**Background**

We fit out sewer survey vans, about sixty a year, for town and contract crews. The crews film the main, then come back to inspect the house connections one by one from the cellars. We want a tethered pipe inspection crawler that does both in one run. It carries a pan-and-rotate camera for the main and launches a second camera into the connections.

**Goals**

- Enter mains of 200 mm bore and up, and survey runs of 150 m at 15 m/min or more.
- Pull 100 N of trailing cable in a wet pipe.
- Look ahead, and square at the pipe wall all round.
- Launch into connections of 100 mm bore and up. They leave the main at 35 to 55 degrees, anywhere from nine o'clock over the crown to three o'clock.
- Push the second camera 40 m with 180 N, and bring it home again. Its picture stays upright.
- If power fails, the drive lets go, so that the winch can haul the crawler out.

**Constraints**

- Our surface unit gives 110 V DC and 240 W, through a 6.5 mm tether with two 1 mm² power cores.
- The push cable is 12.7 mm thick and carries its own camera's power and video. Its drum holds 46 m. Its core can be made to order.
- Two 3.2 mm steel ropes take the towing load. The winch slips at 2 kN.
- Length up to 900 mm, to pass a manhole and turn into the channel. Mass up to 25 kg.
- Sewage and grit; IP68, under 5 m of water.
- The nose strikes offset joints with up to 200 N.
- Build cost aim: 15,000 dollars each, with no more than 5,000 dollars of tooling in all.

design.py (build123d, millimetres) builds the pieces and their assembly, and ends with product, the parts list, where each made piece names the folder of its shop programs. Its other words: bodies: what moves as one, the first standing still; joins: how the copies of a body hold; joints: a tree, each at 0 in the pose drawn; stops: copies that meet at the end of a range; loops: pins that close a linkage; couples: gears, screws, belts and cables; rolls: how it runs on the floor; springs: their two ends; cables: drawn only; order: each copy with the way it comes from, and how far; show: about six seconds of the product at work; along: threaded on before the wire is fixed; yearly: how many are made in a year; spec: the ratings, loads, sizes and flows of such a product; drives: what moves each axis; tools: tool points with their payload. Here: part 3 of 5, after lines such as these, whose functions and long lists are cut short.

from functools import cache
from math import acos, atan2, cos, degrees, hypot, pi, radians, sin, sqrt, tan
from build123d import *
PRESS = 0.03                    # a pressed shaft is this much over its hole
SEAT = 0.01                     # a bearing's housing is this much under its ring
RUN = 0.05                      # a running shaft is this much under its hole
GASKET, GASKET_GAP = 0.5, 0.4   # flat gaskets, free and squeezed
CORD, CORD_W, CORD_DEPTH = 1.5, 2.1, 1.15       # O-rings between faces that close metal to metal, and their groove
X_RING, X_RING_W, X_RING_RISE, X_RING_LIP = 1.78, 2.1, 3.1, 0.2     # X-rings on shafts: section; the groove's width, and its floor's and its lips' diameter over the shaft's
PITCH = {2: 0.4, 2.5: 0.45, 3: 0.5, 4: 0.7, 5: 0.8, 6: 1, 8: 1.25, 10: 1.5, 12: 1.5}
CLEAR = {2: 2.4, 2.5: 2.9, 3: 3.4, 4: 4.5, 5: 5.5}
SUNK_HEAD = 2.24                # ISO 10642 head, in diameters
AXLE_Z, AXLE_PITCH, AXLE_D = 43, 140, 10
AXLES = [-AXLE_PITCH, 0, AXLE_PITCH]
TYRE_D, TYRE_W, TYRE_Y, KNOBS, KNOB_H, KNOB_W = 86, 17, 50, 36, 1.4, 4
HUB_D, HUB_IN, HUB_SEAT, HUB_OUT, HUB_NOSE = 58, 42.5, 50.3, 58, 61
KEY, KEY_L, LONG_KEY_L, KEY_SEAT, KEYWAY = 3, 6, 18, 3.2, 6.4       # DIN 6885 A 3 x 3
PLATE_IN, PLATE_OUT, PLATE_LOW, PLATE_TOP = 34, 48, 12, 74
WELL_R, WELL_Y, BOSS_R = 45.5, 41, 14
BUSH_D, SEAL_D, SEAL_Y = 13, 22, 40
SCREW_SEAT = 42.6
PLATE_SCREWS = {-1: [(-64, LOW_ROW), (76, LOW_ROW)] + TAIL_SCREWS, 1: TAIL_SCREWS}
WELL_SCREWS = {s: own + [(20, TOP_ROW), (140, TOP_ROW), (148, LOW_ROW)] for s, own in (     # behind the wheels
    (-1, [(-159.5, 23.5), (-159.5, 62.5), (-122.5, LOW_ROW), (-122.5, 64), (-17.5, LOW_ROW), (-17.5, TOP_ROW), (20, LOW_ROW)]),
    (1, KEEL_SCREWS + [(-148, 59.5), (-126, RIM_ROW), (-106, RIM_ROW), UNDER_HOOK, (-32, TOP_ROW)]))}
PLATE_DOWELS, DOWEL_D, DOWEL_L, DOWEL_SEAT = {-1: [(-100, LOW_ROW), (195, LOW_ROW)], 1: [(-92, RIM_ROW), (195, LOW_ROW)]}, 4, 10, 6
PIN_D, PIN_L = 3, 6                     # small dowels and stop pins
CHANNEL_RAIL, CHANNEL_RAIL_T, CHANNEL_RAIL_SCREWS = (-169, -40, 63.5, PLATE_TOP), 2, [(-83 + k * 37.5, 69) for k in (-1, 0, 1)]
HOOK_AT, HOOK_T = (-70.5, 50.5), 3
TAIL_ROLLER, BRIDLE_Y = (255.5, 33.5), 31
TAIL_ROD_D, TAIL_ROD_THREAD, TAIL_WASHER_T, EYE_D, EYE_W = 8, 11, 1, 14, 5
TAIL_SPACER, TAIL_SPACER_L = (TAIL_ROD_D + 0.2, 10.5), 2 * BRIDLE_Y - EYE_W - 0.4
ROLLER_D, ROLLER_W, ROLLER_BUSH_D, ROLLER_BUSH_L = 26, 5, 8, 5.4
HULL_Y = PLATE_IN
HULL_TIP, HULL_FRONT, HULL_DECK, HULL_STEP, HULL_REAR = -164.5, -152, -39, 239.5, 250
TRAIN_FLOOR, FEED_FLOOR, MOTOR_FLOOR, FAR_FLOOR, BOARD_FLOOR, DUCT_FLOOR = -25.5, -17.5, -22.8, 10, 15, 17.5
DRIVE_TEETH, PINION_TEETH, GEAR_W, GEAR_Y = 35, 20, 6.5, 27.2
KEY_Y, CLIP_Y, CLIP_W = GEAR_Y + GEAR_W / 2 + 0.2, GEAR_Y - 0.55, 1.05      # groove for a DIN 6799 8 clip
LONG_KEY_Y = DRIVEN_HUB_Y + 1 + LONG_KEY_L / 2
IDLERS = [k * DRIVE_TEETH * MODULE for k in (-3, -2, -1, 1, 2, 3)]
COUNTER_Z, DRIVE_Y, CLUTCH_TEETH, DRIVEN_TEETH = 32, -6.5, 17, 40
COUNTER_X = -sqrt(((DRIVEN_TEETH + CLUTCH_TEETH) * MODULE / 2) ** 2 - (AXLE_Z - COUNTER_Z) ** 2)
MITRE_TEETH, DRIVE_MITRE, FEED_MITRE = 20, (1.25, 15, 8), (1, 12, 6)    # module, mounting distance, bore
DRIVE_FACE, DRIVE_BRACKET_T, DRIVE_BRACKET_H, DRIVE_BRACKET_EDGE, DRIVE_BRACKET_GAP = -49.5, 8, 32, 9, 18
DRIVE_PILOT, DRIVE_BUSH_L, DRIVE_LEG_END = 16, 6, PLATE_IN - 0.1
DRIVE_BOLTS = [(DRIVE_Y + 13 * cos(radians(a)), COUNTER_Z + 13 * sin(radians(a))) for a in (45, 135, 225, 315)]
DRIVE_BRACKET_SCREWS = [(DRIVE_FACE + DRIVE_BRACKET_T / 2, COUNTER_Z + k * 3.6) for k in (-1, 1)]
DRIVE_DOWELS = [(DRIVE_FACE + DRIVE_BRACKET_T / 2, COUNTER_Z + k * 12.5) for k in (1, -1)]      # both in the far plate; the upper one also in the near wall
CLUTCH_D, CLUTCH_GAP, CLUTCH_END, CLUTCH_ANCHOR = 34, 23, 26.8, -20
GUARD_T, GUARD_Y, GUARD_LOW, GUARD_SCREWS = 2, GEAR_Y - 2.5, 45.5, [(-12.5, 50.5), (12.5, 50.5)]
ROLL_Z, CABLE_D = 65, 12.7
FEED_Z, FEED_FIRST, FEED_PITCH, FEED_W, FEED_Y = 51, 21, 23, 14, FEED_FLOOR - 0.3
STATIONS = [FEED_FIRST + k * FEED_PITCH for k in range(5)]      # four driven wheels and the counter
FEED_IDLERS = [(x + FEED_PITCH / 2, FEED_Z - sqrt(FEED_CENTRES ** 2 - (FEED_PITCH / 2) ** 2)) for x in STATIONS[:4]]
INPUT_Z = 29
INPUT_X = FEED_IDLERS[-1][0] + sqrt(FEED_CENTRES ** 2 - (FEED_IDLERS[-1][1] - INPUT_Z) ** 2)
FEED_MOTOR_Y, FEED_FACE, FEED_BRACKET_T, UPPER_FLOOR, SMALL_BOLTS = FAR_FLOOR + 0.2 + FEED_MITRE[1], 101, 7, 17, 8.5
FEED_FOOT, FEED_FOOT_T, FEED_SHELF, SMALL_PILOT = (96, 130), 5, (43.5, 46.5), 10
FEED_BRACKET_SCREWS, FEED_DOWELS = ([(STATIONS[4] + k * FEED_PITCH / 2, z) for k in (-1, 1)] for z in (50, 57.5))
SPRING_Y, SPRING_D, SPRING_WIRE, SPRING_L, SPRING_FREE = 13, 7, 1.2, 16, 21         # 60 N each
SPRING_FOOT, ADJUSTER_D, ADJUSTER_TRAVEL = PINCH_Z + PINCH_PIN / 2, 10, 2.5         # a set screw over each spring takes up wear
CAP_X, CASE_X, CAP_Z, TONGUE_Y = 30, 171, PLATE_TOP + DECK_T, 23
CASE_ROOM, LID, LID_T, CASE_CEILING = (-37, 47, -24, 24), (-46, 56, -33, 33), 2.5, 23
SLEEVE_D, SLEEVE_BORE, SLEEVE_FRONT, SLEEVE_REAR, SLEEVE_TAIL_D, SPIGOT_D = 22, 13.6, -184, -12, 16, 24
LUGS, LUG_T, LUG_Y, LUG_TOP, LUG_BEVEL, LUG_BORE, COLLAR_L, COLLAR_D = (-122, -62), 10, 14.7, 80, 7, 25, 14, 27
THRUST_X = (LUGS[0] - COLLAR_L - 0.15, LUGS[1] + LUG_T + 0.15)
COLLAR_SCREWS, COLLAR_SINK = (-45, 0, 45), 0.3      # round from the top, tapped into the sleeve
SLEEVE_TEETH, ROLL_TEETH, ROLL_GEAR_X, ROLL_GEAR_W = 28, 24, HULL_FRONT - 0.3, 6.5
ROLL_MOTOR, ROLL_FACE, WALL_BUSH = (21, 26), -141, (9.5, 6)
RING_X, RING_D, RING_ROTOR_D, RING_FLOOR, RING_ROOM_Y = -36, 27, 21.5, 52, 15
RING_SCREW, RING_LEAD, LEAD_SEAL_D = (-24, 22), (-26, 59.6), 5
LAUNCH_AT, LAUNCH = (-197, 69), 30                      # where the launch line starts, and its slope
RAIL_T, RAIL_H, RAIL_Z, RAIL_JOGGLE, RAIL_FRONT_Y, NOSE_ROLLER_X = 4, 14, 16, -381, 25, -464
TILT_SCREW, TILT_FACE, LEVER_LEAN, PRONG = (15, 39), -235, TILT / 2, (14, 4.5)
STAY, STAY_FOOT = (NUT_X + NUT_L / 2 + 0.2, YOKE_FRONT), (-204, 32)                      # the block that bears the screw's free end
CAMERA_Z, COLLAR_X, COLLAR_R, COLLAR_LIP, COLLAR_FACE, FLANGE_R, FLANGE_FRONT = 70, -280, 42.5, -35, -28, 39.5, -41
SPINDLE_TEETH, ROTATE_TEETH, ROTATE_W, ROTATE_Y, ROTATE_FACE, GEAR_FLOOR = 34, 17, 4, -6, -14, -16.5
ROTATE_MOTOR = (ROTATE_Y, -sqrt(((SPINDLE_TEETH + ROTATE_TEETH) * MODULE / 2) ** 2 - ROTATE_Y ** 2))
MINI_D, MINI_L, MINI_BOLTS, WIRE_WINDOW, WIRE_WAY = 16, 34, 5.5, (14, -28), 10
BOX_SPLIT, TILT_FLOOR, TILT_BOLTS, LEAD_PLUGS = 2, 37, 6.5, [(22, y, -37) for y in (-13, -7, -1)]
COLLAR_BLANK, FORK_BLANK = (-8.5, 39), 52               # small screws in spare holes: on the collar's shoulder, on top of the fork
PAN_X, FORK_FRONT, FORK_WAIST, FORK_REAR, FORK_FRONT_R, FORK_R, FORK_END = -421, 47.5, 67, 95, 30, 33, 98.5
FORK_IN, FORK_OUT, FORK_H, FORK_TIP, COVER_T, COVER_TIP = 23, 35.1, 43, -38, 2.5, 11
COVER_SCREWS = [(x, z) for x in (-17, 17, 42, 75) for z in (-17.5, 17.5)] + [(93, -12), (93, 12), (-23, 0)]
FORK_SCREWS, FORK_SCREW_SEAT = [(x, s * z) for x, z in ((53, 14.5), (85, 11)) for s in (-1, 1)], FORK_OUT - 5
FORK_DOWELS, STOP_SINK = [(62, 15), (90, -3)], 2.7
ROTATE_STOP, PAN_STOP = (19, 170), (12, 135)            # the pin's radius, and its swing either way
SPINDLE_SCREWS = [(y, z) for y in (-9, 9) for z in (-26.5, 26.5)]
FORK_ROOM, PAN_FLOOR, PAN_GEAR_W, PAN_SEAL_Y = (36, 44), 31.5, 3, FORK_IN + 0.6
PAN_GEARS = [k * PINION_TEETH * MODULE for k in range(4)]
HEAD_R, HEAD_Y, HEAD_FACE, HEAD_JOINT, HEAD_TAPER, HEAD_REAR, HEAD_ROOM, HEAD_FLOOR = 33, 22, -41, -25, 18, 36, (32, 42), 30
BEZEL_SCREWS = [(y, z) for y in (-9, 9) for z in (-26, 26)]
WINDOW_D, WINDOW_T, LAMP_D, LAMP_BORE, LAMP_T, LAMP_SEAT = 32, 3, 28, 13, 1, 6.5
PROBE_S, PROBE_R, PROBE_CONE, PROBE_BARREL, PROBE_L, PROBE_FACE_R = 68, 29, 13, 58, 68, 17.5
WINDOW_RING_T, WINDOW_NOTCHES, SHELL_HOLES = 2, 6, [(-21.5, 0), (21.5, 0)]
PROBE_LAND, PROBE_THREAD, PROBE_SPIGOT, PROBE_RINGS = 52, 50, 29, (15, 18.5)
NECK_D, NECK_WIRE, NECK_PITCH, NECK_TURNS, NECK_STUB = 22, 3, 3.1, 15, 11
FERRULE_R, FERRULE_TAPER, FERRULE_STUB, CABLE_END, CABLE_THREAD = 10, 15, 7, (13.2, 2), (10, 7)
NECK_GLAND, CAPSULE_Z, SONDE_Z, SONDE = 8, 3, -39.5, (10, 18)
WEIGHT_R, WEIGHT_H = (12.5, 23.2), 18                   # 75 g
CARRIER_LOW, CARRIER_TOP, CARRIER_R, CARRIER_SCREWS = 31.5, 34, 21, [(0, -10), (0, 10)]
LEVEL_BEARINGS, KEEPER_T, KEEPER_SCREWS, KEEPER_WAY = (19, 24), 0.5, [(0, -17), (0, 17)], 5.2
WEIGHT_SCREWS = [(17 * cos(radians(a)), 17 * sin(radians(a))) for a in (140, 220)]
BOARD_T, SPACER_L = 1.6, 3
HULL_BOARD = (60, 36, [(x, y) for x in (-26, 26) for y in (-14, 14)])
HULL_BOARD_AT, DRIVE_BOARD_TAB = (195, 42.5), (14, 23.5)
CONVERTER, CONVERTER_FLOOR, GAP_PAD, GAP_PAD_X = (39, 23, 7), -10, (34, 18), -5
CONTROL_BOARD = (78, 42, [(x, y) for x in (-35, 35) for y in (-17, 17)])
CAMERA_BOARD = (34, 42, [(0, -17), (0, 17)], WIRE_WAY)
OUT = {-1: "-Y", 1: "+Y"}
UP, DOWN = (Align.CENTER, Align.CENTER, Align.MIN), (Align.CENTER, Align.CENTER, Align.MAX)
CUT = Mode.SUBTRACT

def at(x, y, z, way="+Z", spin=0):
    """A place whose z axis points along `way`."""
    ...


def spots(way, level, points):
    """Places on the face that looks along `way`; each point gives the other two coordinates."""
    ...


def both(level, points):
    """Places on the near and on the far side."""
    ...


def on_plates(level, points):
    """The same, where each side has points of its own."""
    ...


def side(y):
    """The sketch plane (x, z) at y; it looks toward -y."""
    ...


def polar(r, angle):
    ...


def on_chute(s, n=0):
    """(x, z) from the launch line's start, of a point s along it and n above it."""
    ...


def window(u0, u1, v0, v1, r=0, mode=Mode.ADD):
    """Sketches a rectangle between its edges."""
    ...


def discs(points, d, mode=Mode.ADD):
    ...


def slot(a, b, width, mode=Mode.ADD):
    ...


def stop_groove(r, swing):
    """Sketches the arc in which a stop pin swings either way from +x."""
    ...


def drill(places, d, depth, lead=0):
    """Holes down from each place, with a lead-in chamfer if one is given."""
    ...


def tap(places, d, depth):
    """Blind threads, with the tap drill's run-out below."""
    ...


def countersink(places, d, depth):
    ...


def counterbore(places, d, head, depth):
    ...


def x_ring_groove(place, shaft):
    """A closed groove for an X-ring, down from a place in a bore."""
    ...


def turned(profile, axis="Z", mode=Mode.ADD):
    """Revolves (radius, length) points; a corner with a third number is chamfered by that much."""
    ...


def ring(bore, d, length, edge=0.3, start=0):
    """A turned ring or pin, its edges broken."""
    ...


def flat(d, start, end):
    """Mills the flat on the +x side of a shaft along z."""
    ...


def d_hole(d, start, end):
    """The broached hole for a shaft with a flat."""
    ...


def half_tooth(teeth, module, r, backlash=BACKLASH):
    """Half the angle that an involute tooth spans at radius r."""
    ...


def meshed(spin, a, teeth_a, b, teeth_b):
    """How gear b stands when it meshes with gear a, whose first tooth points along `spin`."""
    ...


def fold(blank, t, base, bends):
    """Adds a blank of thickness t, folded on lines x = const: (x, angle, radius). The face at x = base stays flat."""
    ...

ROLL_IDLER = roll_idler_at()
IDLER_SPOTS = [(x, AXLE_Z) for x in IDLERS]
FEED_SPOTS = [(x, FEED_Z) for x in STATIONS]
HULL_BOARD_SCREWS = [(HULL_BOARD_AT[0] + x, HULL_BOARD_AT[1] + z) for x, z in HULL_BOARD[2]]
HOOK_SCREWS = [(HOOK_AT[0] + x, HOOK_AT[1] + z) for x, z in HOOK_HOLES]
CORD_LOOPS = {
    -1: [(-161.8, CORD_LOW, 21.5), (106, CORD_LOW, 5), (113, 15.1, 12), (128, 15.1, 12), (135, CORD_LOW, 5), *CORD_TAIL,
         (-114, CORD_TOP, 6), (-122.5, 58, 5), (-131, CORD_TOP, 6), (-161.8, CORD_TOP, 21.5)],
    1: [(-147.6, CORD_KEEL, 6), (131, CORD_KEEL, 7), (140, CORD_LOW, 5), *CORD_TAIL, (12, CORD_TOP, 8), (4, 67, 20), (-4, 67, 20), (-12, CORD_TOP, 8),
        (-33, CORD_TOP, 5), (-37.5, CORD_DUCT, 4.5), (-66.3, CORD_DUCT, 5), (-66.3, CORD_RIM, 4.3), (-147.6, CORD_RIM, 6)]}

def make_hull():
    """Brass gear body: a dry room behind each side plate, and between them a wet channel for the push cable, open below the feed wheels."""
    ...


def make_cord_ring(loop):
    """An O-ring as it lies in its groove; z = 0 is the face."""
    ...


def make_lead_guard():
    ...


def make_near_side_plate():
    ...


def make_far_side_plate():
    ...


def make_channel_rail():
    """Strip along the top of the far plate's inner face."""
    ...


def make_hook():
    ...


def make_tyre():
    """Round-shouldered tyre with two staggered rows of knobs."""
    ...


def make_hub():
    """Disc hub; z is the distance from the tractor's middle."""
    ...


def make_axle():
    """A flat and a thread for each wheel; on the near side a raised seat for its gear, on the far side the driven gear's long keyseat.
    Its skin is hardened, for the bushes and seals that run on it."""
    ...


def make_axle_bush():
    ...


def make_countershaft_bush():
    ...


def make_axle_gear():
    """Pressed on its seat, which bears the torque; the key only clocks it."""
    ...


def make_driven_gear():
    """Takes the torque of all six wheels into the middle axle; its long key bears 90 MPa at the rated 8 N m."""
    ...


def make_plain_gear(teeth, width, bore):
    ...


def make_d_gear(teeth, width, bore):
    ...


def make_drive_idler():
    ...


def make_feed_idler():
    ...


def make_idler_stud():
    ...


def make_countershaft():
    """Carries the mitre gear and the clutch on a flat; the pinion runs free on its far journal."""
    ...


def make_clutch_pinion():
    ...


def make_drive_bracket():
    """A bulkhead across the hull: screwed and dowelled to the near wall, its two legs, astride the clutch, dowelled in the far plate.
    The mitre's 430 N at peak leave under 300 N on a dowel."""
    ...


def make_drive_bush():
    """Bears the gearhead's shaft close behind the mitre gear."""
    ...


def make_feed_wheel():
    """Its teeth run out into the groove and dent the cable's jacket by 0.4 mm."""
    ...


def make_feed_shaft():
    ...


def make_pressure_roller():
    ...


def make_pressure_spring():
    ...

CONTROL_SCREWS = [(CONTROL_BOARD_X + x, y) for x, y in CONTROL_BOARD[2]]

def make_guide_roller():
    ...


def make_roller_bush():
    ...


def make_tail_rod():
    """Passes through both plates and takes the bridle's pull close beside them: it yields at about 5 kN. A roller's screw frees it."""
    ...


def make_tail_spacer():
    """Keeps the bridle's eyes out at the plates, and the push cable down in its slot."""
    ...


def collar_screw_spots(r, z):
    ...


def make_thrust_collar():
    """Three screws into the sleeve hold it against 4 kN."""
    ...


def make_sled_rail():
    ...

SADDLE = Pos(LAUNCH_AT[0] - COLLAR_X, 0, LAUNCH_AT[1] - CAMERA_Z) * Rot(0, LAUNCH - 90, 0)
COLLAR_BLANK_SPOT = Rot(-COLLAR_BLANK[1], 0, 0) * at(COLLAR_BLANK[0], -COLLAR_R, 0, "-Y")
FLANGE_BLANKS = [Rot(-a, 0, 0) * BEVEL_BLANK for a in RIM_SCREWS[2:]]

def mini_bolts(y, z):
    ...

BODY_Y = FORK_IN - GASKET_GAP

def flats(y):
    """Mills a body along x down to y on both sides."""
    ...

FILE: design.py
def make_fork_body():
    with BuildPart() as body:
        turned([(0, FORK_FRONT), (FORK_FRONT_R, FORK_FRONT, 1), (FORK_FRONT_R, FORK_WAIST - 2), (31, FORK_WAIST - 2), (31, FORK_WAIST),
                (29, FORK_WAIST), (29, FORK_WAIST + 1), (FORK_R, FORK_REAR - 2), (FORK_R, FORK_REAR), (0, FORK_REAR)], "X")
        flats(BODY_Y)
        with BuildSketch(Plane.YZ.offset(FORK_REAR)):
            RectangleRounded(*FORK_ROOM, 6)
        extrude(amount=FORK_WAIST - 2 - FORK_REAR, mode=CUT)
        drill([at(PAN_GEARS[-1], BODY_Y, 0, "+Y")], MINI_D + 1, 2 * BODY_Y)
        tap(spots("+X", FORK_REAR, SPINDLE_SCREWS), 3, 6.5)
        tap(both(BODY_Y, FORK_SCREWS[:2]), 3, 6)
        drill(spots("+Y", BODY_Y, FORK_SCREWS[2:]), 3, 2 * BODY_Y)
        drill(both(BODY_Y, FORK_DOWELS), PIN_D - PRESS, PIN_L / 2 + 0.5)
        tap([Pos(FORK_BLANK, 0, FORK_FRONT_R)], 3, 5)
    return body.part


SPINDLE_BACK, SPINDLE_FACE = FORK_REAR + GASKET_GAP, COLLAR_X + FLANGE_FRONT - 0.5 - PAN_X
CAMERA_BOARD_SCREWS, PILOT_FACE, PILOT_Y = CAMERA_BOARD[2], SPINDLE_BACK - 3, FORK_ROOM[0] / 2 - 0.1
ROTATE_PIN, PAN_PIN = at(SPINDLE_FACE, ROTATE_STOP[0], 0, "+X"), at(PAN_STOP[0], HEAD_Y, 0, "+Y")


def make_fork_spindle():
    """Closes the fork's body and turns in the collar; the wires pass through it."""
    end, pilot = COLLAR_X + GEAR_FLOOR - 0.8 - PAN_X, FORK_ROOM[1] / 2 - 0.1
    with BuildPart() as spindle:
        turned([(5, PILOT_FACE, 0.8), (pilot, PILOT_FACE, 0.5), (pilot, SPINDLE_BACK), (5, SPINDLE_BACK)], "X")
        flats(PILOT_Y)
        turned([(5, SPINDLE_BACK), (FORK_R, SPINDLE_BACK), (FORK_R, SPINDLE_FACE, 0.5), (10.005, SPINDLE_FACE), (10.005, end, 0.5), (5, end, 0.8)], "X")
        flats(BODY_Y)
        countersink(spots("+X", SPINDLE_FACE, SPINDLE_SCREWS), 3, 5)
        tap(spots("-X", PILOT_FACE, CAMERA_BOARD_SCREWS), 3, 4.2)
        drill([ROTATE_PIN], PIN_D - PRESS, STOP_SINK + 0.5)
    return spindle.part


def make_spindle_gasket():
    with BuildPart() as gasket:
        with BuildSketch():
            Circle(FORK_R)
            window(-BODY_Y, BODY_Y, -40, 40, mode=Mode.INTERSECT)
            RectangleRounded(*FORK_ROOM, 6, mode=CUT)
            discs(SPINDLE_SCREWS, CLEAR[3], CUT)
        extrude(amount=GASKET)
    return gasket.part


def arm_room(s, mode=Mode.ADD):
    """Under the cover: the pan gears on the near side, the head's wires on the far side."""
    slot((0, 0), (PAN_GEARS[-1], 0), 24 if s < 0 else 20, mode)


def make_fork_arm(s):
    motor = (PAN_GEARS[-1], 0)
    with BuildPart() as arm:
        with BuildSketch(side(s * FORK_IN)):
            window(FORK_TIP, FORK_END - 1, -FORK_H / 2, FORK_H / 2, 1)
        extrude(amount=-s * (FORK_OUT - FORK_IN))
        with BuildSketch(side(s * PAN_FLOOR)):
            arm_room(s)
        extrude(amount=-s * 5, mode=CUT)
        drill(spots(OUT[s], s * PAN_FLOOR, [(0, 0)]), 16 - SEAT, 5, 0.3)
        drill(spots(OUT[s], s * PAN_FLOOR, [(0, 0)]), 12, 5.2)
        drill(spots(OUT[s], s * PAN_FLOOR, [(0, 0)]), 8 + X_RING_LIP, 10)
        x_ring_groove(at(0, s * PAN_SEAL_Y, 0, OUT[-s]), 8)
        tap(spots(OUT[s], s * FORK_OUT, COVER_SCREWS), 2.5, 6)
        counterbore(spots(OUT[s], s * FORK_OUT, FORK_SCREWS), 3, FORK_OUT - FORK_SCREW_SEAT, 13)
        drill(spots(OUT[-s], s * FORK_IN, FORK_DOWELS), PIN_D + RUN, PIN_L / 2 + 0.5)
        if s < 0:
            drill(spots("-Y", -PAN_FLOOR, [motor]), 6, 10)
            countersink(spots("-Y", -PAN_FLOOR, mini_bolts(*motor)), 2.5, 10)
            drill(spots("-Y", -PAN_FLOOR, [(x, 0) for x in PAN_GEARS[1:3]]), 4 - PRESS, 5.5)
        else:
            drill(spots("+Y", PAN_FLOOR, [motor]), 12, 10)
            with BuildSketch(side(FORK_IN)):
                stop_groove(*PAN_STOP)
            extrude(amount=0.5 + STOP_SINK - PIN_L, mode=CUT)
    return arm.part


def make_gear_arm():
    return make_fork_arm(-1)


def make_wire_arm():
    return make_fork_arm(1)


def make_arm_gasket():
    with BuildPart() as gasket:
        with BuildSketch():
            window(FORK_FRONT + 1, FORK_REAR, -18.5, 18.5, 2)
            discs([(PAN_GEARS[-1], 0)], MINI_D + 1, CUT)
            discs(FORK_SCREWS, CLEAR[3], CUT)
            discs(FORK_DOWELS, PIN_D + 0.2, CUT)
        extrude(amount=GASKET)
    return gasket.part


COVER_FOLDS = [(FORK_TIP - 4, -20, COVER_T)]


def cover_blank(front=FORK_TIP - 4 - COVER_TIP):
    with BuildSketch() as blank:
        window(front, FORK_END - 1, -FORK_H / 2, FORK_H / 2, 1.5)
        discs(COVER_SCREWS, CLEAR[2.5], CUT)
    return blank.sketch


def make_arm_cover():
    """Its tip bends in, ahead of the window, as a guard."""
    with BuildPart() as cover:
        fold(cover_blank(), COVER_T, 0, COVER_FOLDS)
        countersink(spots("+Z", COVER_T, COVER_SCREWS), 2.5, COVER_T)
    return cover.part


def make_cover_gasket():
    with BuildPart() as gasket:
        with BuildSketch():
            add(cover_blank(FORK_TIP))
            arm_room(-1, CUT)
        extrude(amount=GASKET)
    return gasket.part


def trunnion(bore, end):
    """z is the distance from the head's middle."""
    seat, start, eased = (10 + PRESS) / 2, HEAD_ROOM[0] / 2, (0.5,) if bore else ()
    turned([(bore / 2, start, *eased), (seat, start, 0.5), (seat, FORK_IN - 0.2, 0.3), (4.004, FORK_IN - 0.2), (4.004, end, 0.3), (bore / 2, end, *eased)])


def make_gear_trunnion():
    with BuildPart() as pin:
        trunnion(0, FORK_OUT - 0.3)
        flat(8, PAN_FLOOR + 0.2, FORK_OUT)
    return pin.part


def make_wire_trunnion():
    with BuildPart() as pin:
        trunnion(5, PAN_FLOOR)
    return pin.part


def make_pan_gear():
    return make_d_gear(PINION_TEETH, PAN_GEAR_W, 8)


def make_pan_idler():
    return make_plain_gear(PINION_TEETH, PAN_GEAR_W, 4 + RUN)


def make_pan_pinion():
    return make_d_gear(PINION_TEETH, PAN_GEAR_W, 3)


ZOOM_SCREWS = [(0, -9), (0, 9)]


def make_head_body():
    with BuildPart() as body:
        turned([(0, HEAD_JOINT), (HEAD_R, HEAD_JOINT), (HEAD_R, HEAD_TAPER), (HEAD_R - 1.5, HEAD_REAR - 7), (HEAD_R - 7, HEAD_REAR), (0, HEAD_REAR)], "X")
        flats(HEAD_Y)
        with BuildSketch(Plane.YZ.offset(HEAD_JOINT)):
            RectangleRounded(*HEAD_ROOM, 6)
        extrude(amount=HEAD_FLOOR - HEAD_JOINT, mode=CUT)
        for s in (-1, 1):
            drill([at(0, s * HEAD_Y, 0, OUT[s])], 10, 8, 0.3)
        tap(spots("-X", HEAD_JOINT, BEZEL_SCREWS), 2.5, 7)
        countersink(spots("+X", HEAD_REAR, ZOOM_SCREWS), 2.5, 7)
        drill([PAN_PIN], PIN_D - PRESS, STOP_SINK + 0.5)
    return body.part


def window_seat(face, way):
    """Profile points, from the face inward: the seats of window and lamp ring."""
    return [(WINDOW_D / 2 + 0.05, face, 0.3), (WINDOW_D / 2 + 0.05, face + way * WINDOW_T), (LAMP_D / 2 + 0.1, face + way * WINDOW_T),
            (LAMP_D / 2 + 0.1, face + way * LAMP_SEAT), (LAMP_D / 2 - 1.5, face + way * LAMP_SEAT)]


def make_bezel():
    back = HEAD_JOINT - GASKET_GAP
    with BuildPart() as bezel:
        turned(window_seat(HEAD_FACE, 1) + [(LAMP_D / 2 - 1.5, back), (HEAD_R, back), (HEAD_R, back - 2), (19.5, HEAD_FACE)], "X")
        flats(HEAD_Y)
        counterbore(spots("-X", HEAD_FACE, BEZEL_SCREWS), 2.5, back - 2 - HEAD_FACE, back - HEAD_FACE)
    return bezel.part


def make_bezel_gasket():
    with BuildPart() as gasket:
        with BuildSketch():
            Circle(HEAD_R)
            window(-HEAD_Y, HEAD_Y, -40, 40, mode=Mode.INTERSECT)
            RectangleRounded(*HEAD_ROOM, 6, mode=CUT)
            discs(BEZEL_SCREWS, CLEAR[2.5], CUT)
        extrude(amount=GASKET)
    return gasket.part


# ======================================================================== Lateral head
NECK_L = NECK_TURNS * NECK_PITCH + NECK_WIRE
NECK_SEAT = NECK_D / 2 - NECK_WIRE + 0.045
THREAD_START, PROBE_ROOM = 21.5, PROBE_THREAD / 2 - 0.8
THREAD_END, THREAD_PITCH, RELIEF = PROBE_SPIGOT + 3, 1.5, (21, 23.5)      # M50 x 1.5
PROBE_THREADS = {"d": PROBE_THREAD, "pitch": THREAD_PITCH, "from": [0, 0, RELIEF[1]], "to": [0, 0, PROBE_SPIGOT]}


def make_lateral_shell():
    """Carries only the window, so that no lead turns with it as it is screwed on."""
    seat, opening = WINDOW_D / 2 + 0.05, LAMP_D / 2 + 0.5
    with BuildPart() as shell:
        turned([(seat, PROBE_L, 0.3), (seat, PROBE_L - WINDOW_T), (opening, PROBE_L - WINDOW_T), (opening, 60), (PROBE_ROOM, 53), (PROBE_ROOM, THREAD_END),
                (PROBE_THREAD / 2, THREAD_END), (PROBE_THREAD / 2, THREAD_START), (PROBE_LAND / 2, THREAD_START),
                (PROBE_LAND / 2, PROBE_CONE, 0.6), (PROBE_R, PROBE_CONE, 0.5), (PROBE_R, PROBE_BARREL), (PROBE_FACE_R, PROBE_L)])
        drill(spots("+Z", PROBE_L, SHELL_HOLES), 3, 7)      # for a pin spanner
    return shell.part


def window_ring_blank():
    with BuildSketch() as blank:
        Circle(PROBE_FACE_R)
        Circle(LAMP_D / 2, mode=CUT)
        with PolarLocations(PROBE_FACE_R + 0.5, WINDOW_NOTCHES):
            Circle(1.8, mode=CUT)
    return blank.sketch


def make_window_ring():
    """Bright notched rim that guards the lateral head's window."""
    with BuildPart() as rim:
        extrude(window_ring_blank(), WINDOW_RING_T)
    return rim.part


SPANNER_HOLES = [polar(17, a) for a in (50, 130, 230, 310)]


def make_lateral_tail():
    """Screws into the shell over two O-rings; holds the slip ring, and the levelling bearings in a sliding seat with 0.1 of end play."""
    land, root, wires = PROBE_LAND / 2 - RUN, PROBE_LAND / 2 - 1.2, (8 - PITCH[8]) / 2
    seat, floor = (19 + SEAT) / 2, LEVEL_BEARINGS[0] - 0.1
    grooves = [p for z in PROBE_RINGS for p in ((land, z - 1), (root, z - 1), (root, z + 1), (land, z + 1))]
    with BuildPart() as tail:
        turned([(wires, -NECK_STUB), (NECK_SEAT, -NECK_STUB, 1), (NECK_SEAT, 0), (13, 0), (PROBE_R - 3, 7), (PROBE_R, PROBE_CONE - 2), (PROBE_R, PROBE_CONE),
                (land, PROBE_CONE), *grooves, (land, RELIEF[0]), (PROBE_ROOM - 0.3, RELIEF[0]), (PROBE_ROOM - 0.3, RELIEF[1]),
                (PROBE_THREAD / 2, RELIEF[1]), (PROBE_THREAD / 2, PROBE_SPIGOT, 1),
                (seat, PROBE_SPIGOT, 0.4), (seat, floor), (7.5, floor), (7.5, 17), (6.3, 17), (6.3, CAPSULE_Z), (wires, CAPSULE_Z)])
        drill([at(0, 0, -NECK_STUB, "-Z")], 8, NECK_GLAND + 0.5)
        drill(spots("-Z", 0, SPANNER_HOLES), 4, 6)
        tap(spots("+Z", PROBE_SPIGOT, KEEPER_SCREWS), 2.5, 6.5)
    return tail.part


def make_camera_carrier():
    """Its bearings are pressed on at the bench, by their inner rings; two holes let the keeper's screws through."""
    with BuildPart() as carrier:
        turned([(2.5, LEVEL_BEARINGS[0]), (5.002, LEVEL_BEARINGS[0], 0.4), (5.002, PROBE_SPIGOT), (6.2, PROBE_SPIGOT), (6.2, CARRIER_LOW), (CARRIER_R, CARRIER_LOW, 0.3),
                (CARRIER_R, CARRIER_TOP, 0.3), (2.5, CARRIER_TOP)])
        countersink(spots("-Z", CARRIER_LOW, WEIGHT_SCREWS + CARRIER_SCREWS), 2.5, 5)
        drill(spots("+Z", CARRIER_TOP, KEEPER_SCREWS), KEEPER_WAY, 5)
    return carrier.part


def keeper_blank():
    """Keeps the levelling bearings' outer rings in their seat without clamping them."""
    with BuildSketch() as blank:
        Circle(CARRIER_R)
        Circle(8.5, mode=CUT)
        discs(KEEPER_SCREWS, CLEAR[2.5], CUT)
    return blank.sketch


def make_bearing_keeper():
    with BuildPart() as keeper:
        extrude(keeper_blank(), KEEPER_T)
    return keeper.part


def make_levelling_weight():
    with BuildPart() as weight:
        with BuildSketch():
            Circle(WEIGHT_R[1])
            Circle(WEIGHT_R[0], mode=CUT)
            window(-5, 30, -30, 30, mode=CUT)
        extrude(amount=WEIGHT_H)
        tap(spots("-Z", 0, WEIGHT_SCREWS), 2.5, 6.5)
    return weight.part


def make_neck_spring():
    """Wound close, so that the head's weight droops it by 12 degrees at most."""
    r = (NECK_D - NECK_WIRE) / 2
    with BuildPart() as spring:
        with BuildLine() as coil:
            Helix(NECK_PITCH, NECK_PITCH, r)
        with BuildSketch(Plane(coil.line @ 0, z_dir=coil.line % 0)):
            Circle(NECK_WIRE / 2)
        turn = sweep(is_frenet=True)
        with Locations(*[(0, 0, k * NECK_PITCH) for k in range(1, NECK_TURNS)]):
            add(turn, clean=False)
    return spring.part


FERRULE_L = (FERRULE_R - CABLE_END[0] / 2) / tan(radians(FERRULE_TAPER))


def make_ferrule():
    """Takes the spring's root, and the neck lead's socket and steel rope are potted in it. It screws on the push cable's end;
    its long cone rides over the chute's lip."""
    d, depth = CABLE_THREAD
    with BuildPart() as ferrule:
        turned([(0, -FERRULE_L), (CABLE_END[0] / 2, -FERRULE_L), (FERRULE_R, 0), (NECK_SEAT, 0), (NECK_SEAT, FERRULE_STUB, 1), (0, FERRULE_STUB)])
        drill([at(0, 0, -FERRULE_L, "-Z")], d, depth + 2.5)
        drill([Pos(0, 0, FERRULE_STUB)], d - PITCH[d], FERRULE_STUB + FERRULE_L)
    return ferrule.part


# ======================================================================== Boards
def make_board(length, width, holes, way=0, tab=None):
    with BuildPart() as board:
        with BuildSketch():
            RectangleRounded(length, width, 5 if len(holes) == 2 else 3)
            if tab:     # for the plugs at its front end
                window(-length / 2 - tab[0], 0, -width / 2, tab[1] - width / 2, 3)
            discs(holes, 3.2, CUT)
            if way:     # for leads that come from behind
                Circle(way / 2, mode=CUT)
        extrude(amount=BOARD_T)
    return board.part


def make_power_board():
    return make_board(*HULL_BOARD)


def make_drive_board():
    return make_board(*HULL_BOARD, tab=DRIVE_BOARD_TAB)


def make_control_board():
    return make_board(*CONTROL_BOARD)


def make_camera_board():
    return make_board(*CAMERA_BOARD)


def make_lamp_ring():
    with BuildPart() as board:
        with BuildSketch():
            Circle(LAMP_D / 2)
            Circle(LAMP_BORE / 2, mode=CUT)
        extrude(amount=LAMP_T)
    return board.part


# ======================================================================== Bought parts
SCREWS = {
    "Plate screw": ("ISO4762", 4, 16), "Well screw": ("ISO10642", 3, 12), "Hook screw": ("ISO7380", 4, 10), "Wheel screw": ("ISO7380", 6, 12),
    "Roller screw": ("ISO7380", 5, 16), "Cap screw": ("ISO4762", 3, 30), "Case screw": ("ISO4762", 3, 25), "Lid screw": ("ISO10642", 3, 8),
    "Front skid screw": ("ISO10642", 4, 12), "Rear skid screw": ("ISO10642", 4, 16), "Board screw": ("ISO4762", 3, 8),
    "Drive motor screw": ("ISO4762", 3, 10), "Drive bracket screw": ("ISO10642", 3, 8), "Anchor screw": ("ISO4762", 3, 6),
    "Feed motor screw": ("ISO4762", 2.5, 8), "Feed bracket screw": ("ISO4762", 3, 10), "Sensor screw": ("ISO4762", 3, 8),
    "Roll motor screw": ("ISO4762", 2.5, 12), "Wheel set screw": ("ISO4026", 3, 4), "Collar screw": ("ISO10642", 3, 6),
    "Guard screw": ("ISO10642", 3, 6), "Arm screw": ("ISO7380", 4, 8), "Arm foot screw": ("ISO7380", 3, 8), "Tab screw": ("ISO7380", 4, 10),
    "Back roller screw": ("ISO7380", 4, 40), "Rail screw": ("ISO10642", 4, 12), "Rear rail screw": ("ISO7380", 5, 12),
    "Front rail screw": ("ISO7380", 4, 12), "Sled screw": ("ISO4762", 4, 16), "Cheek screw": ("ISO7380", 3, 8),
    "Flange screw": ("ISO4762", 2.5, 16), "Rim screw": ("ISO7380", 3, 8), "Box screw": ("ISO4762", 2.5, 10), "Tilt motor screw": ("ISO10642", 2, 10),
    "Rotate motor screw": ("ISO10642", 2.5, 6), "Pan motor screw": ("ISO10642", 2.5, 12), "Spindle screw": ("ISO10642", 3, 10),
    "Fork screw": ("ISO4762", 3, 12), "Cover screw": ("ISO10642", 2.5, 8), "Bezel screw": ("ISO4762", 2.5, 8),
    "Zoom screw": ("ISO10642", 2.5, 10), "Carrier screw": ("ISO10642", 2.5, 8), "Adjuster": ("ISO4026", ADJUSTER_D, 8),
    "Roll case screw": ("ISO10642", 3, 16), "Roll back screw": ("ISO4762", 2.5, 6), "Channel rail screw": ("ISO10642", 3, 6), "Stay screw": ("ISO4762", 3, 12),
    "Lever screw": ("ISO7380", 3, 8), "Lead clip screw": ("ISO7380", 3, 6), "Blanking screw": ("ISO4026", 3, 4), "Keeper screw": ("ISO7380", 2.5, 6)}


@cache
def make_screw(standard, d, length):
    r, shank = d / 2, [(0, -length), (d / 2, -length, 0.1 * d)]
    if standard == "ISO4762":
        head = {2.5: 4.5, 3: 5.5, 4: 7}[d] / 2
        top, key, profile = d, 0.78 * d, [(r, 0), (head, 0), (head, d, 0.08 * d)]
    elif standard == "ISO7380":
        head = {2.5: 4.7, 3: 5.7, 4: 7.6, 5: 9.5, 6: 10.5}[d] / 2
        top, key, profile = 0.55 * d, 0.63 * d, [(r, 0), (head, 0), (head, 0.08 * d), (0.88 * head, 0.25 * d), (0.68 * head, 0.43 * d), (0.42 * head, 0.55 * d)]
    elif standard == "ISO10642":
        top, key, profile = 0, 0.63 * d, [(r, r - SUNK_HEAD * r), (SUNK_HEAD * r, 0)]
    else:
        top, key, profile = 0, 0.5 * d, [(r, 0)]
    with BuildPart() as part:
        turned(shank + profile + [(0, top)])
        with BuildSketch(Plane.XY.offset(top)):
            RegularPolygon(key / 2, 6, major_radius=False)
        extrude(amount=-0.4 * d, mode=CUT)
    return part.part


def screws(name, places):
    return [place * make_screw(*SCREWS[name]) for place in places]


@cache
def make_ring(bore, d, length, edge=0):
    """Washers, seals, bearing rings, dowels, magnets and panes."""
    with BuildPart() as part:
        ring(bore, d, length, edge)
    return part.part

def make_o_ring():
    with BuildPart() as part:
        Torus(PROBE_LAND / 2 - 0.6, 0.75)
    return part.part


@cache
def make_x_ring(shaft):
    """Four-lobed ring, which seals both ways; its groove starts at z = 0."""
    with BuildPart() as part:
        with BuildSketch(Plane.XZ) as section:
            with Locations((shaft / 2 + X_RING_RISE / 4, X_RING_W / 2)):
                RectangleRounded(X_RING, X_RING, 0.35)
                with PolarLocations(0.68 * X_RING, 4):
                    Circle(0.3 * X_RING, mode=CUT)
        revolve(section.sketch, Axis.Z)
    return part.part


def make_clip():
    with BuildPart() as clip:
        with BuildSketch():
            Circle(8)
            Circle(4, mode=CUT)
            window(0, 9, -3.4, 3.4, mode=CUT)
        extrude(amount=1)
    return clip.part


def make_key(length):
    with BuildPart() as key:
        with BuildSketch(Plane.YZ.offset(KEY_SEAT)):
            SlotOverall(length, KEY, rotation=90)
        extrude(amount=KEY)
    return key.part


def make_mitre(module, back, bore):
    """Stock mitre gear with a D-bore; its cone's apex is the origin."""
    r, s, inner, virtual = MITRE_TEETH * module / 2, sqrt(0.5), 0.72, MITRE_TEETH * sqrt(2)
    cone = lambda h, f=1: (f * (r + h * module * s), f * (h * module * s - r))
    flank = [polar(r / s + h * module, 180 / virtual - half_tooth(virtual, module, r / s + h * module, 0.12)) for h in (-1.25, -0.7, -0.3, 0.1, 0.6, 1.2)]
    gap = [Vector(r + (u - r / s) * s, way * v, (u - r / s) * s - r) for way in (1, -1) for u, v in flank[::way]]
    with BuildPart() as wheel:
        turned([(0, -0.6 * r - 1), (cone(-1.25, inner)[0] - 1.3, -0.6 * r - 1), cone(-1.4, inner), cone(1, inner), cone(1), cone(-1.6), (cone(-1.6)[0], -back), (0, -back)])
        with PolarLocations(0, MITRE_TEETH, start_angle=180 / MITRE_TEETH):
            add(Solid.make_loft([Wire.make_polygon([p * f for p in gap]) for f in (0.68, 1.1)], True), mode=CUT)
        d_hole(bore, -back, 0)
    return wheel.part


# Gearmotors: diameter, length, pilot, shaft, shaft's length, start of its flat, bolt size, bolt places
MOTORS = {"Drive": (32, 85, DRIVE_PILOT, 8, 15, 8, 3, [polar(13, a) for a in (45, 135, 225, 315)]),
          "Feed": (22, 80, SMALL_PILOT, 6, 12.5, 7, 2.5, [(0, -SMALL_BOLTS), (0, SMALL_BOLTS)]),
          "Roll": (22, 68, 0, 6, 20, 11.2, 2.5, [(-SMALL_BOLTS, 0), (SMALL_BOLTS, 0)]),
          "Camera": (MINI_D, MINI_L, 6, 3, 11.7, 3, 2.5, mini_bolts(0, 0)),
          "Tilt": (MINI_D, 40, 0, 6, None, None, 2, [(0, -TILT_BOLTS), (0, TILT_BOLTS)])}


@cache
def make_motor(kind):
    """Gearhead and motor behind the face at z = 0."""
    d, length, pilot, shaft, _, _, bolt, bolts = MOTORS[kind]
    with BuildPart() as motor:
        turned([(0, 0), (d / 2, 0, 0.3), (d / 2, -0.45 * length), (0.47 * d, -0.45 * length), (0.47 * d, -length, 0.5), (0, -length)])
        if pilot:
            ring(0, pilot - 0.06, 1, 0)
        drill([Pos(0, 0, 2)], shaft + RUN, 8)
        drill(spots("+Z", 0, bolts), bolt, 7)
    return motor.part


@cache
def make_motor_shaft(kind):
    d, length, start = MOTORS[kind][3:6]
    with BuildPart() as shaft:
        ring(0, d, length + 5.9, 0.3, -5.9)
        flat(d, start, length)
    return shaft.part


TILT_THREAD = STAY[0] - 0.3 - TILT_FACE


def make_tilt_screw():
    """The spindle drive's M6 screw, with a journal at its end."""
    end = STAY[1] - 0.2 - TILT_FACE
    with BuildPart() as screw:
        turned([(0, -5.9), (3, -5.9, 0.3), (3, TILT_THREAD, 0.3), (2, TILT_THREAD), (2, end, 0.3), (0, end)])
    return screw.part


CLUTCH_START = DRIVE_Y + DRIVE_MITRE[1]


def make_clutch_coil():
    with BuildPart() as coil:
        with BuildSketch(Plane.XY.offset(DRIVE_BRACKET_EDGE)):
            slot((0, 0), (CLUTCH_ANCHOR, 0), 6)
            discs([(CLUTCH_ANCHOR, 0)], CLEAR[3], CUT)
        extrude(amount=1.5)
        ring(0, CLUTCH_D, 10.3, start=DRIVE_BRACKET_EDGE)
        drill([Pos(0, 0, CLUTCH_GAP)], 15.1, 20)
    return coil.part


def make_clutch_rotor():
    with BuildPart() as rotor:
        turned([(0, CLUTCH_START), (7.5, CLUTCH_START), (7.5, CLUTCH_GAP - 3.5), (CLUTCH_D / 2, CLUTCH_GAP - 3.5), (CLUTCH_D / 2, CLUTCH_GAP), (0, CLUTCH_GAP)])
        d_hole(8, CLUTCH_START, CLUTCH_GAP)
    return rotor.part


def make_clutch_armature():
    with BuildPart() as armature:
        ring(0, CLUTCH_D, CLUTCH_END - CLUTCH_GAP, start=CLUTCH_GAP)
        d_hole(12, CLUTCH_GAP, CLUTCH_END)
    return armature.part


def make_slip_ring_stator():
    """Housing with the brushes in a box on top; the rotor slides into its seals from the front."""
    length, tab = SLEEVE_REAR - RING_X, PLATE_TOP - ROLL_Z
    with BuildPart() as stator:
        with BuildSketch(side(tab)):
            window(8, RING_SCREW[1] + 4, length / 2 - 4, length / 2 + 4, 1)
            discs([(RING_SCREW[1], RING_SCREW[0] - RING_X)], CLEAR[3], CUT)
        extrude(amount=-2)
        with BuildSketch():
            Circle(RING_D / 2)
            window(-10, 10, 0, 17.5, 2)
        extrude(amount=length)
        drill([at(0, 0, 0, "-Z")], RING_ROTOR_D + 0.1, length, 0.5)
    return stator.part


@cache
def make_fitting(thread, depth, steps, bore=0):
    """A fitting that screws into a wall at z = 0; steps: (diameter, length, hexagon?) outward."""
    with BuildPart() as fitting:
        if thread:
            ring(0, thread, depth, 0, -depth)
        z = 0
        for d, length, hexagon in steps:
            with BuildSketch(Plane.XY.offset(z)):
                RegularPolygon(d / 2, 6) if hexagon else Circle(d / 2)
            extrude(amount=length)
            z += length
        if bore:
            drill([Pos(0, 0, z)], bore, z + depth)
    return fitting.part


def make_tether_plug():
    with BuildPart() as plug:
        turned([(0, 0), (8.5, 0, 0.5), (8.5, 11), (7, 18, 1.5), (3.6, 19), (0, 19)])
    return plug.part


def make_bridle_eye():
    with BuildPart() as eye:
        ring(0, EYE_D, EYE_W, 0.5, -EYE_W / 2)
        turned([(0, 5), (2.3, 5), (2.3, 16), (3.6, 19), (3.6, 33, 0.5), (0, 33)], "X")
        drill([Pos(0, 0, 3)], TAIL_ROD_D + 0.2, 6)
    return eye.part


def make_hall_sensor():
    with BuildPart() as sensor:
        with BuildSketch():
            window(-6, 5, -4.5, 4.5, 1)
            Circle(CLEAR[3] / 2, mode=CUT)
        extrude(amount=4)
    return sensor.part


def make_gap_pad():
    """Leads the motor bridges' heat from their board into the hull."""
    with BuildPart() as pad:
        Box(*GAP_PAD, SPACER_L + 0.4, align=UP)
    return pad.part


def make_block(length, width, height):
    """The converter, and an in-line plug in its socket."""
    with BuildPart() as block:
        with BuildSketch():
            RectangleRounded(length, width, 1)
        extrude(amount=height)
    return block.part


def make_lead_clip(d, drop):
    """P-clip, from its screw; the lead runs along x below it."""
    with BuildPart() as clip:
        with BuildSketch():
            window(-3, 3, -drop, 3)
            Circle(1.6, mode=CUT)
        extrude(amount=0.8)
        with BuildSketch(Plane.YZ):
            discs([(-drop, d / 2 + 0.9)], d + 1.6)
            discs([(-drop, d / 2 + 0.9)], d, CUT)
        extrude(amount=3, both=True)
    return clip.part


def make_zoom_camera():
    with BuildPart() as camera:
        with BuildSketch(Plane.YZ.offset(HEAD_FLOOR)):
            RectangleRounded(24, 32, 2)
        extrude(amount=-48)
        turned([(0, -18), (11, -18), (11, HEAD_JOINT + 2), (6, HEAD_JOINT), (6, HEAD_FACE + WINDOW_T + 0.5), (0, HEAD_FACE + WINDOW_T + 0.5)], "X")
        drill(spots("+X", HEAD_FLOOR, ZOOM_SCREWS), 2.5, 6)
    return camera.part


def make_lateral_camera():
    """The lamp ring sits on the shoulder of its lens holder."""
    top, shoulder = PROBE_L - WINDOW_T - 0.5 - CARRIER_TOP, PROBE_L - LAMP_SEAT - CARRIER_TOP
    with BuildPart() as camera:
        turned([(0, 0), (12, 0), (12, 14, 0.5), (8, 14), (8, shoulder), (5.5, shoulder), (5.5, top, 0.5), (0, top)])
        drill(spots("-Z", 0, CARRIER_SCREWS), 2.5, 6.5)
    return camera.part


# ======================================================================== Places of the copies
def across(x, y, z, s, angle=0):
    """A place that looks toward side s, with its x axis `angle` above the tractor's."""
    return at(x, y, z, OUT[s], -s * angle)


WHEELS = [(x, s) for x in AXLES for s in (-1, 1)]
PINION_SPIN = meshed(0, (0, AXLE_Z), DRIVEN_TEETH, (COUNTER_X, COUNTER_Z), CLUTCH_TEETH)
FEED_TRAIN = [p for pair in zip(FEED_SPOTS, FEED_IDLERS) for p in pair] + [(INPUT_X, INPUT_Z)]
FEED_SPINS = [90]       # the flats look up, where the set screws are reached
for a, b in zip(FEED_TRAIN, FEED_TRAIN[1:]):
    FEED_SPINS.append((meshed(FEED_SPINS[-1], a, PINION_TEETH, b, PINION_TEETH) - 81) % (360 / PINION_TEETH) + 81)
FEED_SHAFTS = [across(x, 0, FEED_Z, 1, spin) for x, spin in zip(STATIONS, FEED_SPINS[:8:2] + [90])]
FEED_MOTOR_SPIN = FEED_SPINS[-1] + 180 / MITRE_TEETH
ROLL_IDLER_SPIN = meshed(-90, (0, ROLL_Z), SLEEVE_TEETH, ROLL_IDLER, ROLL_TEETH)
ROLL_MOTOR_SPIN = meshed(ROLL_IDLER_SPIN, ROLL_IDLER, ROLL_TEETH, ROLL_MOTOR, PINION_TEETH)
ROTATE_SPIN = meshed(0, (0, 0), SPINDLE_TEETH, ROTATE_MOTOR, ROTATE_TEETH)
PAN_SPINS = [k % 2 * 180 / PINION_TEETH for k in range(4)]
CAP, CASE = Pos(CAP_X, 0, CAP_Z), Pos(CASE_X, 0, PLATE_TOP)
COLLAR, FORK = Pos(COLLAR_X, 0, CAMERA_Z), Pos(PAN_X, 0, CAMERA_Z)
LAUNCH_WAY = (on_chute(1)[0], 0, on_chute(1)[1])
CHUTE = Location(Plane((LAUNCH_AT[0], 0, LAUNCH_AT[1]), x_dir=LAUNCH_WAY, z_dir=(on_chute(0, 1)[0], 0, on_chute(0, 1)[1])))
PROBE = COLLAR * SADDLE * Pos(0, 0, PROBE_S)
COUNTERSHAFT = across(COUNTER_X, 0, COUNTER_Z, 1)
THRUST_COLLARS = [at(x, 0, ROLL_Z, "+X", -90) for x in THRUST_X]
THRUST_SCREWS = [c * p for c in THRUST_COLLARS for p in collar_screw_spots(COLLAR_D / 2 - COLLAR_SINK, COLLAR_L / 2)]
SPRING_SPOTS = [(x, s * SPRING_Y) for x in STATIONS for s in (-1, 1)]
CHEEKS = Pos(LAUNCH_AT[0], 0, LAUNCH_AT[1])
BLANKS = [COLLAR * COLLAR_BLANK_SPOT, FORK * Pos(FORK_BLANK, 0, FORK_FRONT_R)] + [COLLAR * p for p in FLANGE_BLANKS]
CABLE_SEAT = PROBE * at(0, 0, -NECK_L - FERRULE_L, "-Z")
TAIL_ROLLERS, NOSE_ROLLERS = both(PLATE_OUT + TAIL_WASHER_T, [TAIL_ROLLER]), both(RAIL_FRONT_Y + RAIL_T, [(NOSE_ROLLER_X, RAIL_Z)])
BOARD_SEATS = (both(BOARD_FLOOR, HULL_BOARD_SCREWS) + [CASE * p for p in spots("-Z", CASE_CEILING, CONTROL_SCREWS)]
               + [FORK * p for p in spots("-X", PILOT_FACE, CAMERA_BOARD_SCREWS)])
BRACKET_DOWELS = spots("+Y", UPPER_FLOOR, FEED_DOWELS) + spots("+Y", MOTOR_FLOOR, DRIVE_DOWELS[:1]) + spots("+Y", DRIVE_LEG_END, DRIVE_DOWELS)
SQUEEZE = (GASKET - GASKET_GAP) / 2
BRIDLES = [across(TAIL_ROLLER[0], s * BRIDLE_Y, TAIL_ROLLER[1], -1, a) for s, a in ((-1, 6), (1, -12))]
WINDOWS = [FORK * at(HEAD_FACE, 0, 0, "-X"), PROBE * Pos(0, 0, PROBE_L) * Rot(0, 0, -90)]

if __name__ == "__main__":
    hub, tyre, axle, axle_gear, drive_idler, feed_idler = make_hub(), make_tyre(), make_axle(), make_axle_gear(), make_drive_idler(), make_feed_idler()
    stud, key, clip, hook, feed_wheel, feed_shaft = make_idler_stud(), make_key(KEY_L), make_clip(), make_hook(), make_feed_wheel(), make_feed_shaft()
    pressure_roller, pressure_spring, thrust_collar, rail = make_pressure_roller(), make_pressure_spring(), make_thrust_collar(), make_sled_rail()
    drive_mitre, feed_mitre, bridle_eye = make_mitre(*DRIVE_MITRE), make_mitre(*FEED_MITRE), make_bridle_eye()
    cover, cover_gasket, arm_gasket, pan_idler, lamp_ring, o_ring = make_arm_cover(), make_cover_gasket(), make_arm_gasket(), make_pan_idler(), make_lamp_ring(), make_o_ring()
    pin, lead_plug = make_ring(0, PIN_D, PIN_L, 0.3), make_block(12, 8.8, 3.5)
    assembly = Compound(children=[
        # Tractor
        Pos() * make_hull(),  # Hull-1
        at(0, -HULL_Y, 0, "-Y") * make_cord_ring(CORD_LOOPS[-1]),  # Near O-ring-1
        at(0, HULL_Y - CORD_DEPTH, 0, "-Y") * make_cord_ring(CORD_LOOPS[1]),  # Far O-ring-1
        Pos() * make_near_side_plate(),  # Near side plate-1
        Pos() * make_far_side_plate(),  # Far side plate-1
        *screws("Plate screw", on_plates(SCREW_SEAT, PLATE_SCREWS)),  # Plate screw
        *screws("Well screw", on_plates(WELL_Y, WELL_SCREWS)),  # Well screw
        *[p * make_ring(0, DOWEL_D, DOWEL_L, 0.4) for p in on_plates(HULL_Y - DOWEL_SEAT, PLATE_DOWELS)],  # Plate dowel
        at(0, PLATE_IN, 0, "-Y") * make_channel_rail(),  # Channel rail-1
        *screws("Channel rail screw", spots("-Y", PLATE_IN - CHANNEL_RAIL_T, CHANNEL_RAIL_SCREWS)),  # Channel rail screw
        *[at(HOOK_AT[0], y, HOOK_AT[1], "-Y") * hook for y in (-PLATE_OUT, PLATE_OUT + HOOK_T)],  # Hook
        *screws("Hook screw", both(PLATE_OUT + HOOK_T, HOOK_SCREWS)),  # Hook screw
        across(TAIL_ROLLER[0], 0, TAIL_ROLLER[1], 1) * make_tail_rod(),  # Tail rod-1
        across(TAIL_ROLLER[0], -TAIL_SPACER_L / 2, TAIL_ROLLER[1], 1) * make_tail_spacer(),  # Tail spacer-1
        *[p * make_ring(5.3, 10, TAIL_WASHER_T) for p in both(PLATE_OUT, [TAIL_ROLLER])],  # Tail washer
        *[p * bridle_eye for p in BRIDLES],  # Bridle eye
        *[p * make_roller_bush() for p in TAIL_ROLLERS + NOSE_ROLLERS],  # Roller bush
        *[p * Pos(0, 0, 0.2) * make_guide_roller() for p in TAIL_ROLLERS + NOSE_ROLLERS],  # Guide roller
        *screws("Roller screw", [p * Pos(0, 0, ROLLER_BUSH_L) for p in TAIL_ROLLERS + NOSE_ROLLERS]),  # Roller screw
        # Axles and wheels
        *[across(x, 0, AXLE_Z, 1) * axle for x in AXLES],  # Axle
        *[across(x, s * PLATE_IN, AXLE_Z, s) * make_axle_bush() for x, s in WHEELS],  # Axle bush
        *[across(x, s * SEAL_Y, AXLE_Z, s) * make_ring(AXLE_D - RUN, SEAL_D, PLATE_OUT - SEAL_Y) for x, s in WHEELS],  # Axle seal
        *[across(x, s * (PLATE_OUT + 0.15), AXLE_Z, s) * make_ring(10.5, 28, 2) for x, s in WHEELS],  # Thrust washer
        *[across(x, 0, AXLE_Z, s) * hub for x, s in WHEELS],  # Hub
        *[across(x, s * TYRE_Y, AXLE_Z, s) * tyre for x, s in WHEELS],  # Tyre
        *[across(x, s * HUB_NOSE, AXLE_Z, s) * make_ring(6.4, 12, 1.6) for x, s in WHEELS],  # Wheel washer
        *screws("Wheel screw", [across(x, s * (HUB_NOSE + 1.6), AXLE_Z, s) for x, s in WHEELS]),  # Wheel screw
        *[across(x, -GEAR_Y, AXLE_Z, -1) * axle_gear for x in AXLES],  # Axle gear
        *[across(x, -KEY_Y, AXLE_Z, -1) * key for x in AXLES],  # Key
        *[across(x, CLIP_W - GEAR_Y, AXLE_Z, -1, -90) * clip for x in AXLES],  # Clip
        across(0, 0, AXLE_Z, 1) * make_driven_gear(),  # Driven gear-1
        across(0, LONG_KEY_Y, AXLE_Z, 1) * make_key(LONG_KEY_L),  # Long key-1
        *[across(x, -GEAR_Y, AXLE_Z, -1) * drive_idler for x in IDLERS],  # Drive idler
        *[p * stud for p in spots("+Y", -PLATE_IN, IDLER_SPOTS) + spots("-Y", FEED_FLOOR, FEED_IDLERS) + spots("-X", HULL_FRONT, [ROLL_IDLER])],  # Idler stud
        # Wheel drive
        at(DRIVE_FACE, DRIVE_Y, COUNTER_Z, "+X") * make_motor("Drive"),  # Drive motor-1
        at(DRIVE_FACE, DRIVE_Y, COUNTER_Z, "+X", 180 / MITRE_TEETH) * make_motor_shaft("Drive"),  # Drive motor shaft-1
        Pos() * make_drive_bracket(),  # Drive bracket-1
        *[p * Pos(0, 0, -PIN_L / 2) * pin for p in BRACKET_DOWELS],  # Bracket dowel
        at(DRIVE_FACE + DRIVE_BRACKET_T, DRIVE_Y, COUNTER_Z, "-X") * make_drive_bush(),  # Drive bush-1
        *screws("Drive motor screw", spots("+X", DRIVE_FACE + DRIVE_BRACKET_T - 3.5, DRIVE_BOLTS)),  # Drive motor screw
        *screws("Drive bracket screw", spots("-Y", TRAIN_FLOOR, DRIVE_BRACKET_SCREWS)),  # Drive bracket screw
        at(COUNTER_X, DRIVE_Y, COUNTER_Z, "+X", 180 / MITRE_TEETH) * drive_mitre,  # Drive mitre-1
        across(COUNTER_X, DRIVE_Y, COUNTER_Z, -1) * drive_mitre,  # Drive mitre-2
        COUNTERSHAFT * make_countershaft(),  # Countershaft-1
        COUNTERSHAFT * Pos(0, 0, PLATE_IN) * make_countershaft_bush(),  # Countershaft bush-1
        COUNTERSHAFT * make_clutch_coil(),  # Clutch coil-1
        COUNTERSHAFT * make_clutch_rotor(),  # Clutch rotor-1
        across(COUNTER_X, 0, COUNTER_Z, 1, PINION_SPIN) * make_clutch_armature(),  # Clutch armature-1
        across(COUNTER_X, 0, COUNTER_Z, 1, PINION_SPIN) * make_clutch_pinion(),  # Clutch pinion-1
        *screws("Anchor screw", [COUNTERSHAFT * Pos(CLUTCH_ANCHOR, 0, DRIVE_BRACKET_EDGE + 1.5), Pos(*RING_SCREW, PLATE_TOP + 2)]),  # Anchor screw
        at(0, GUARD_Y + GUARD_T, 0, "-Y") * make_lead_guard(),  # Lead guard-1
        *screws("Guard screw", spots("+Y", GUARD_Y + GUARD_T, GUARD_SCREWS)),  # Guard screw
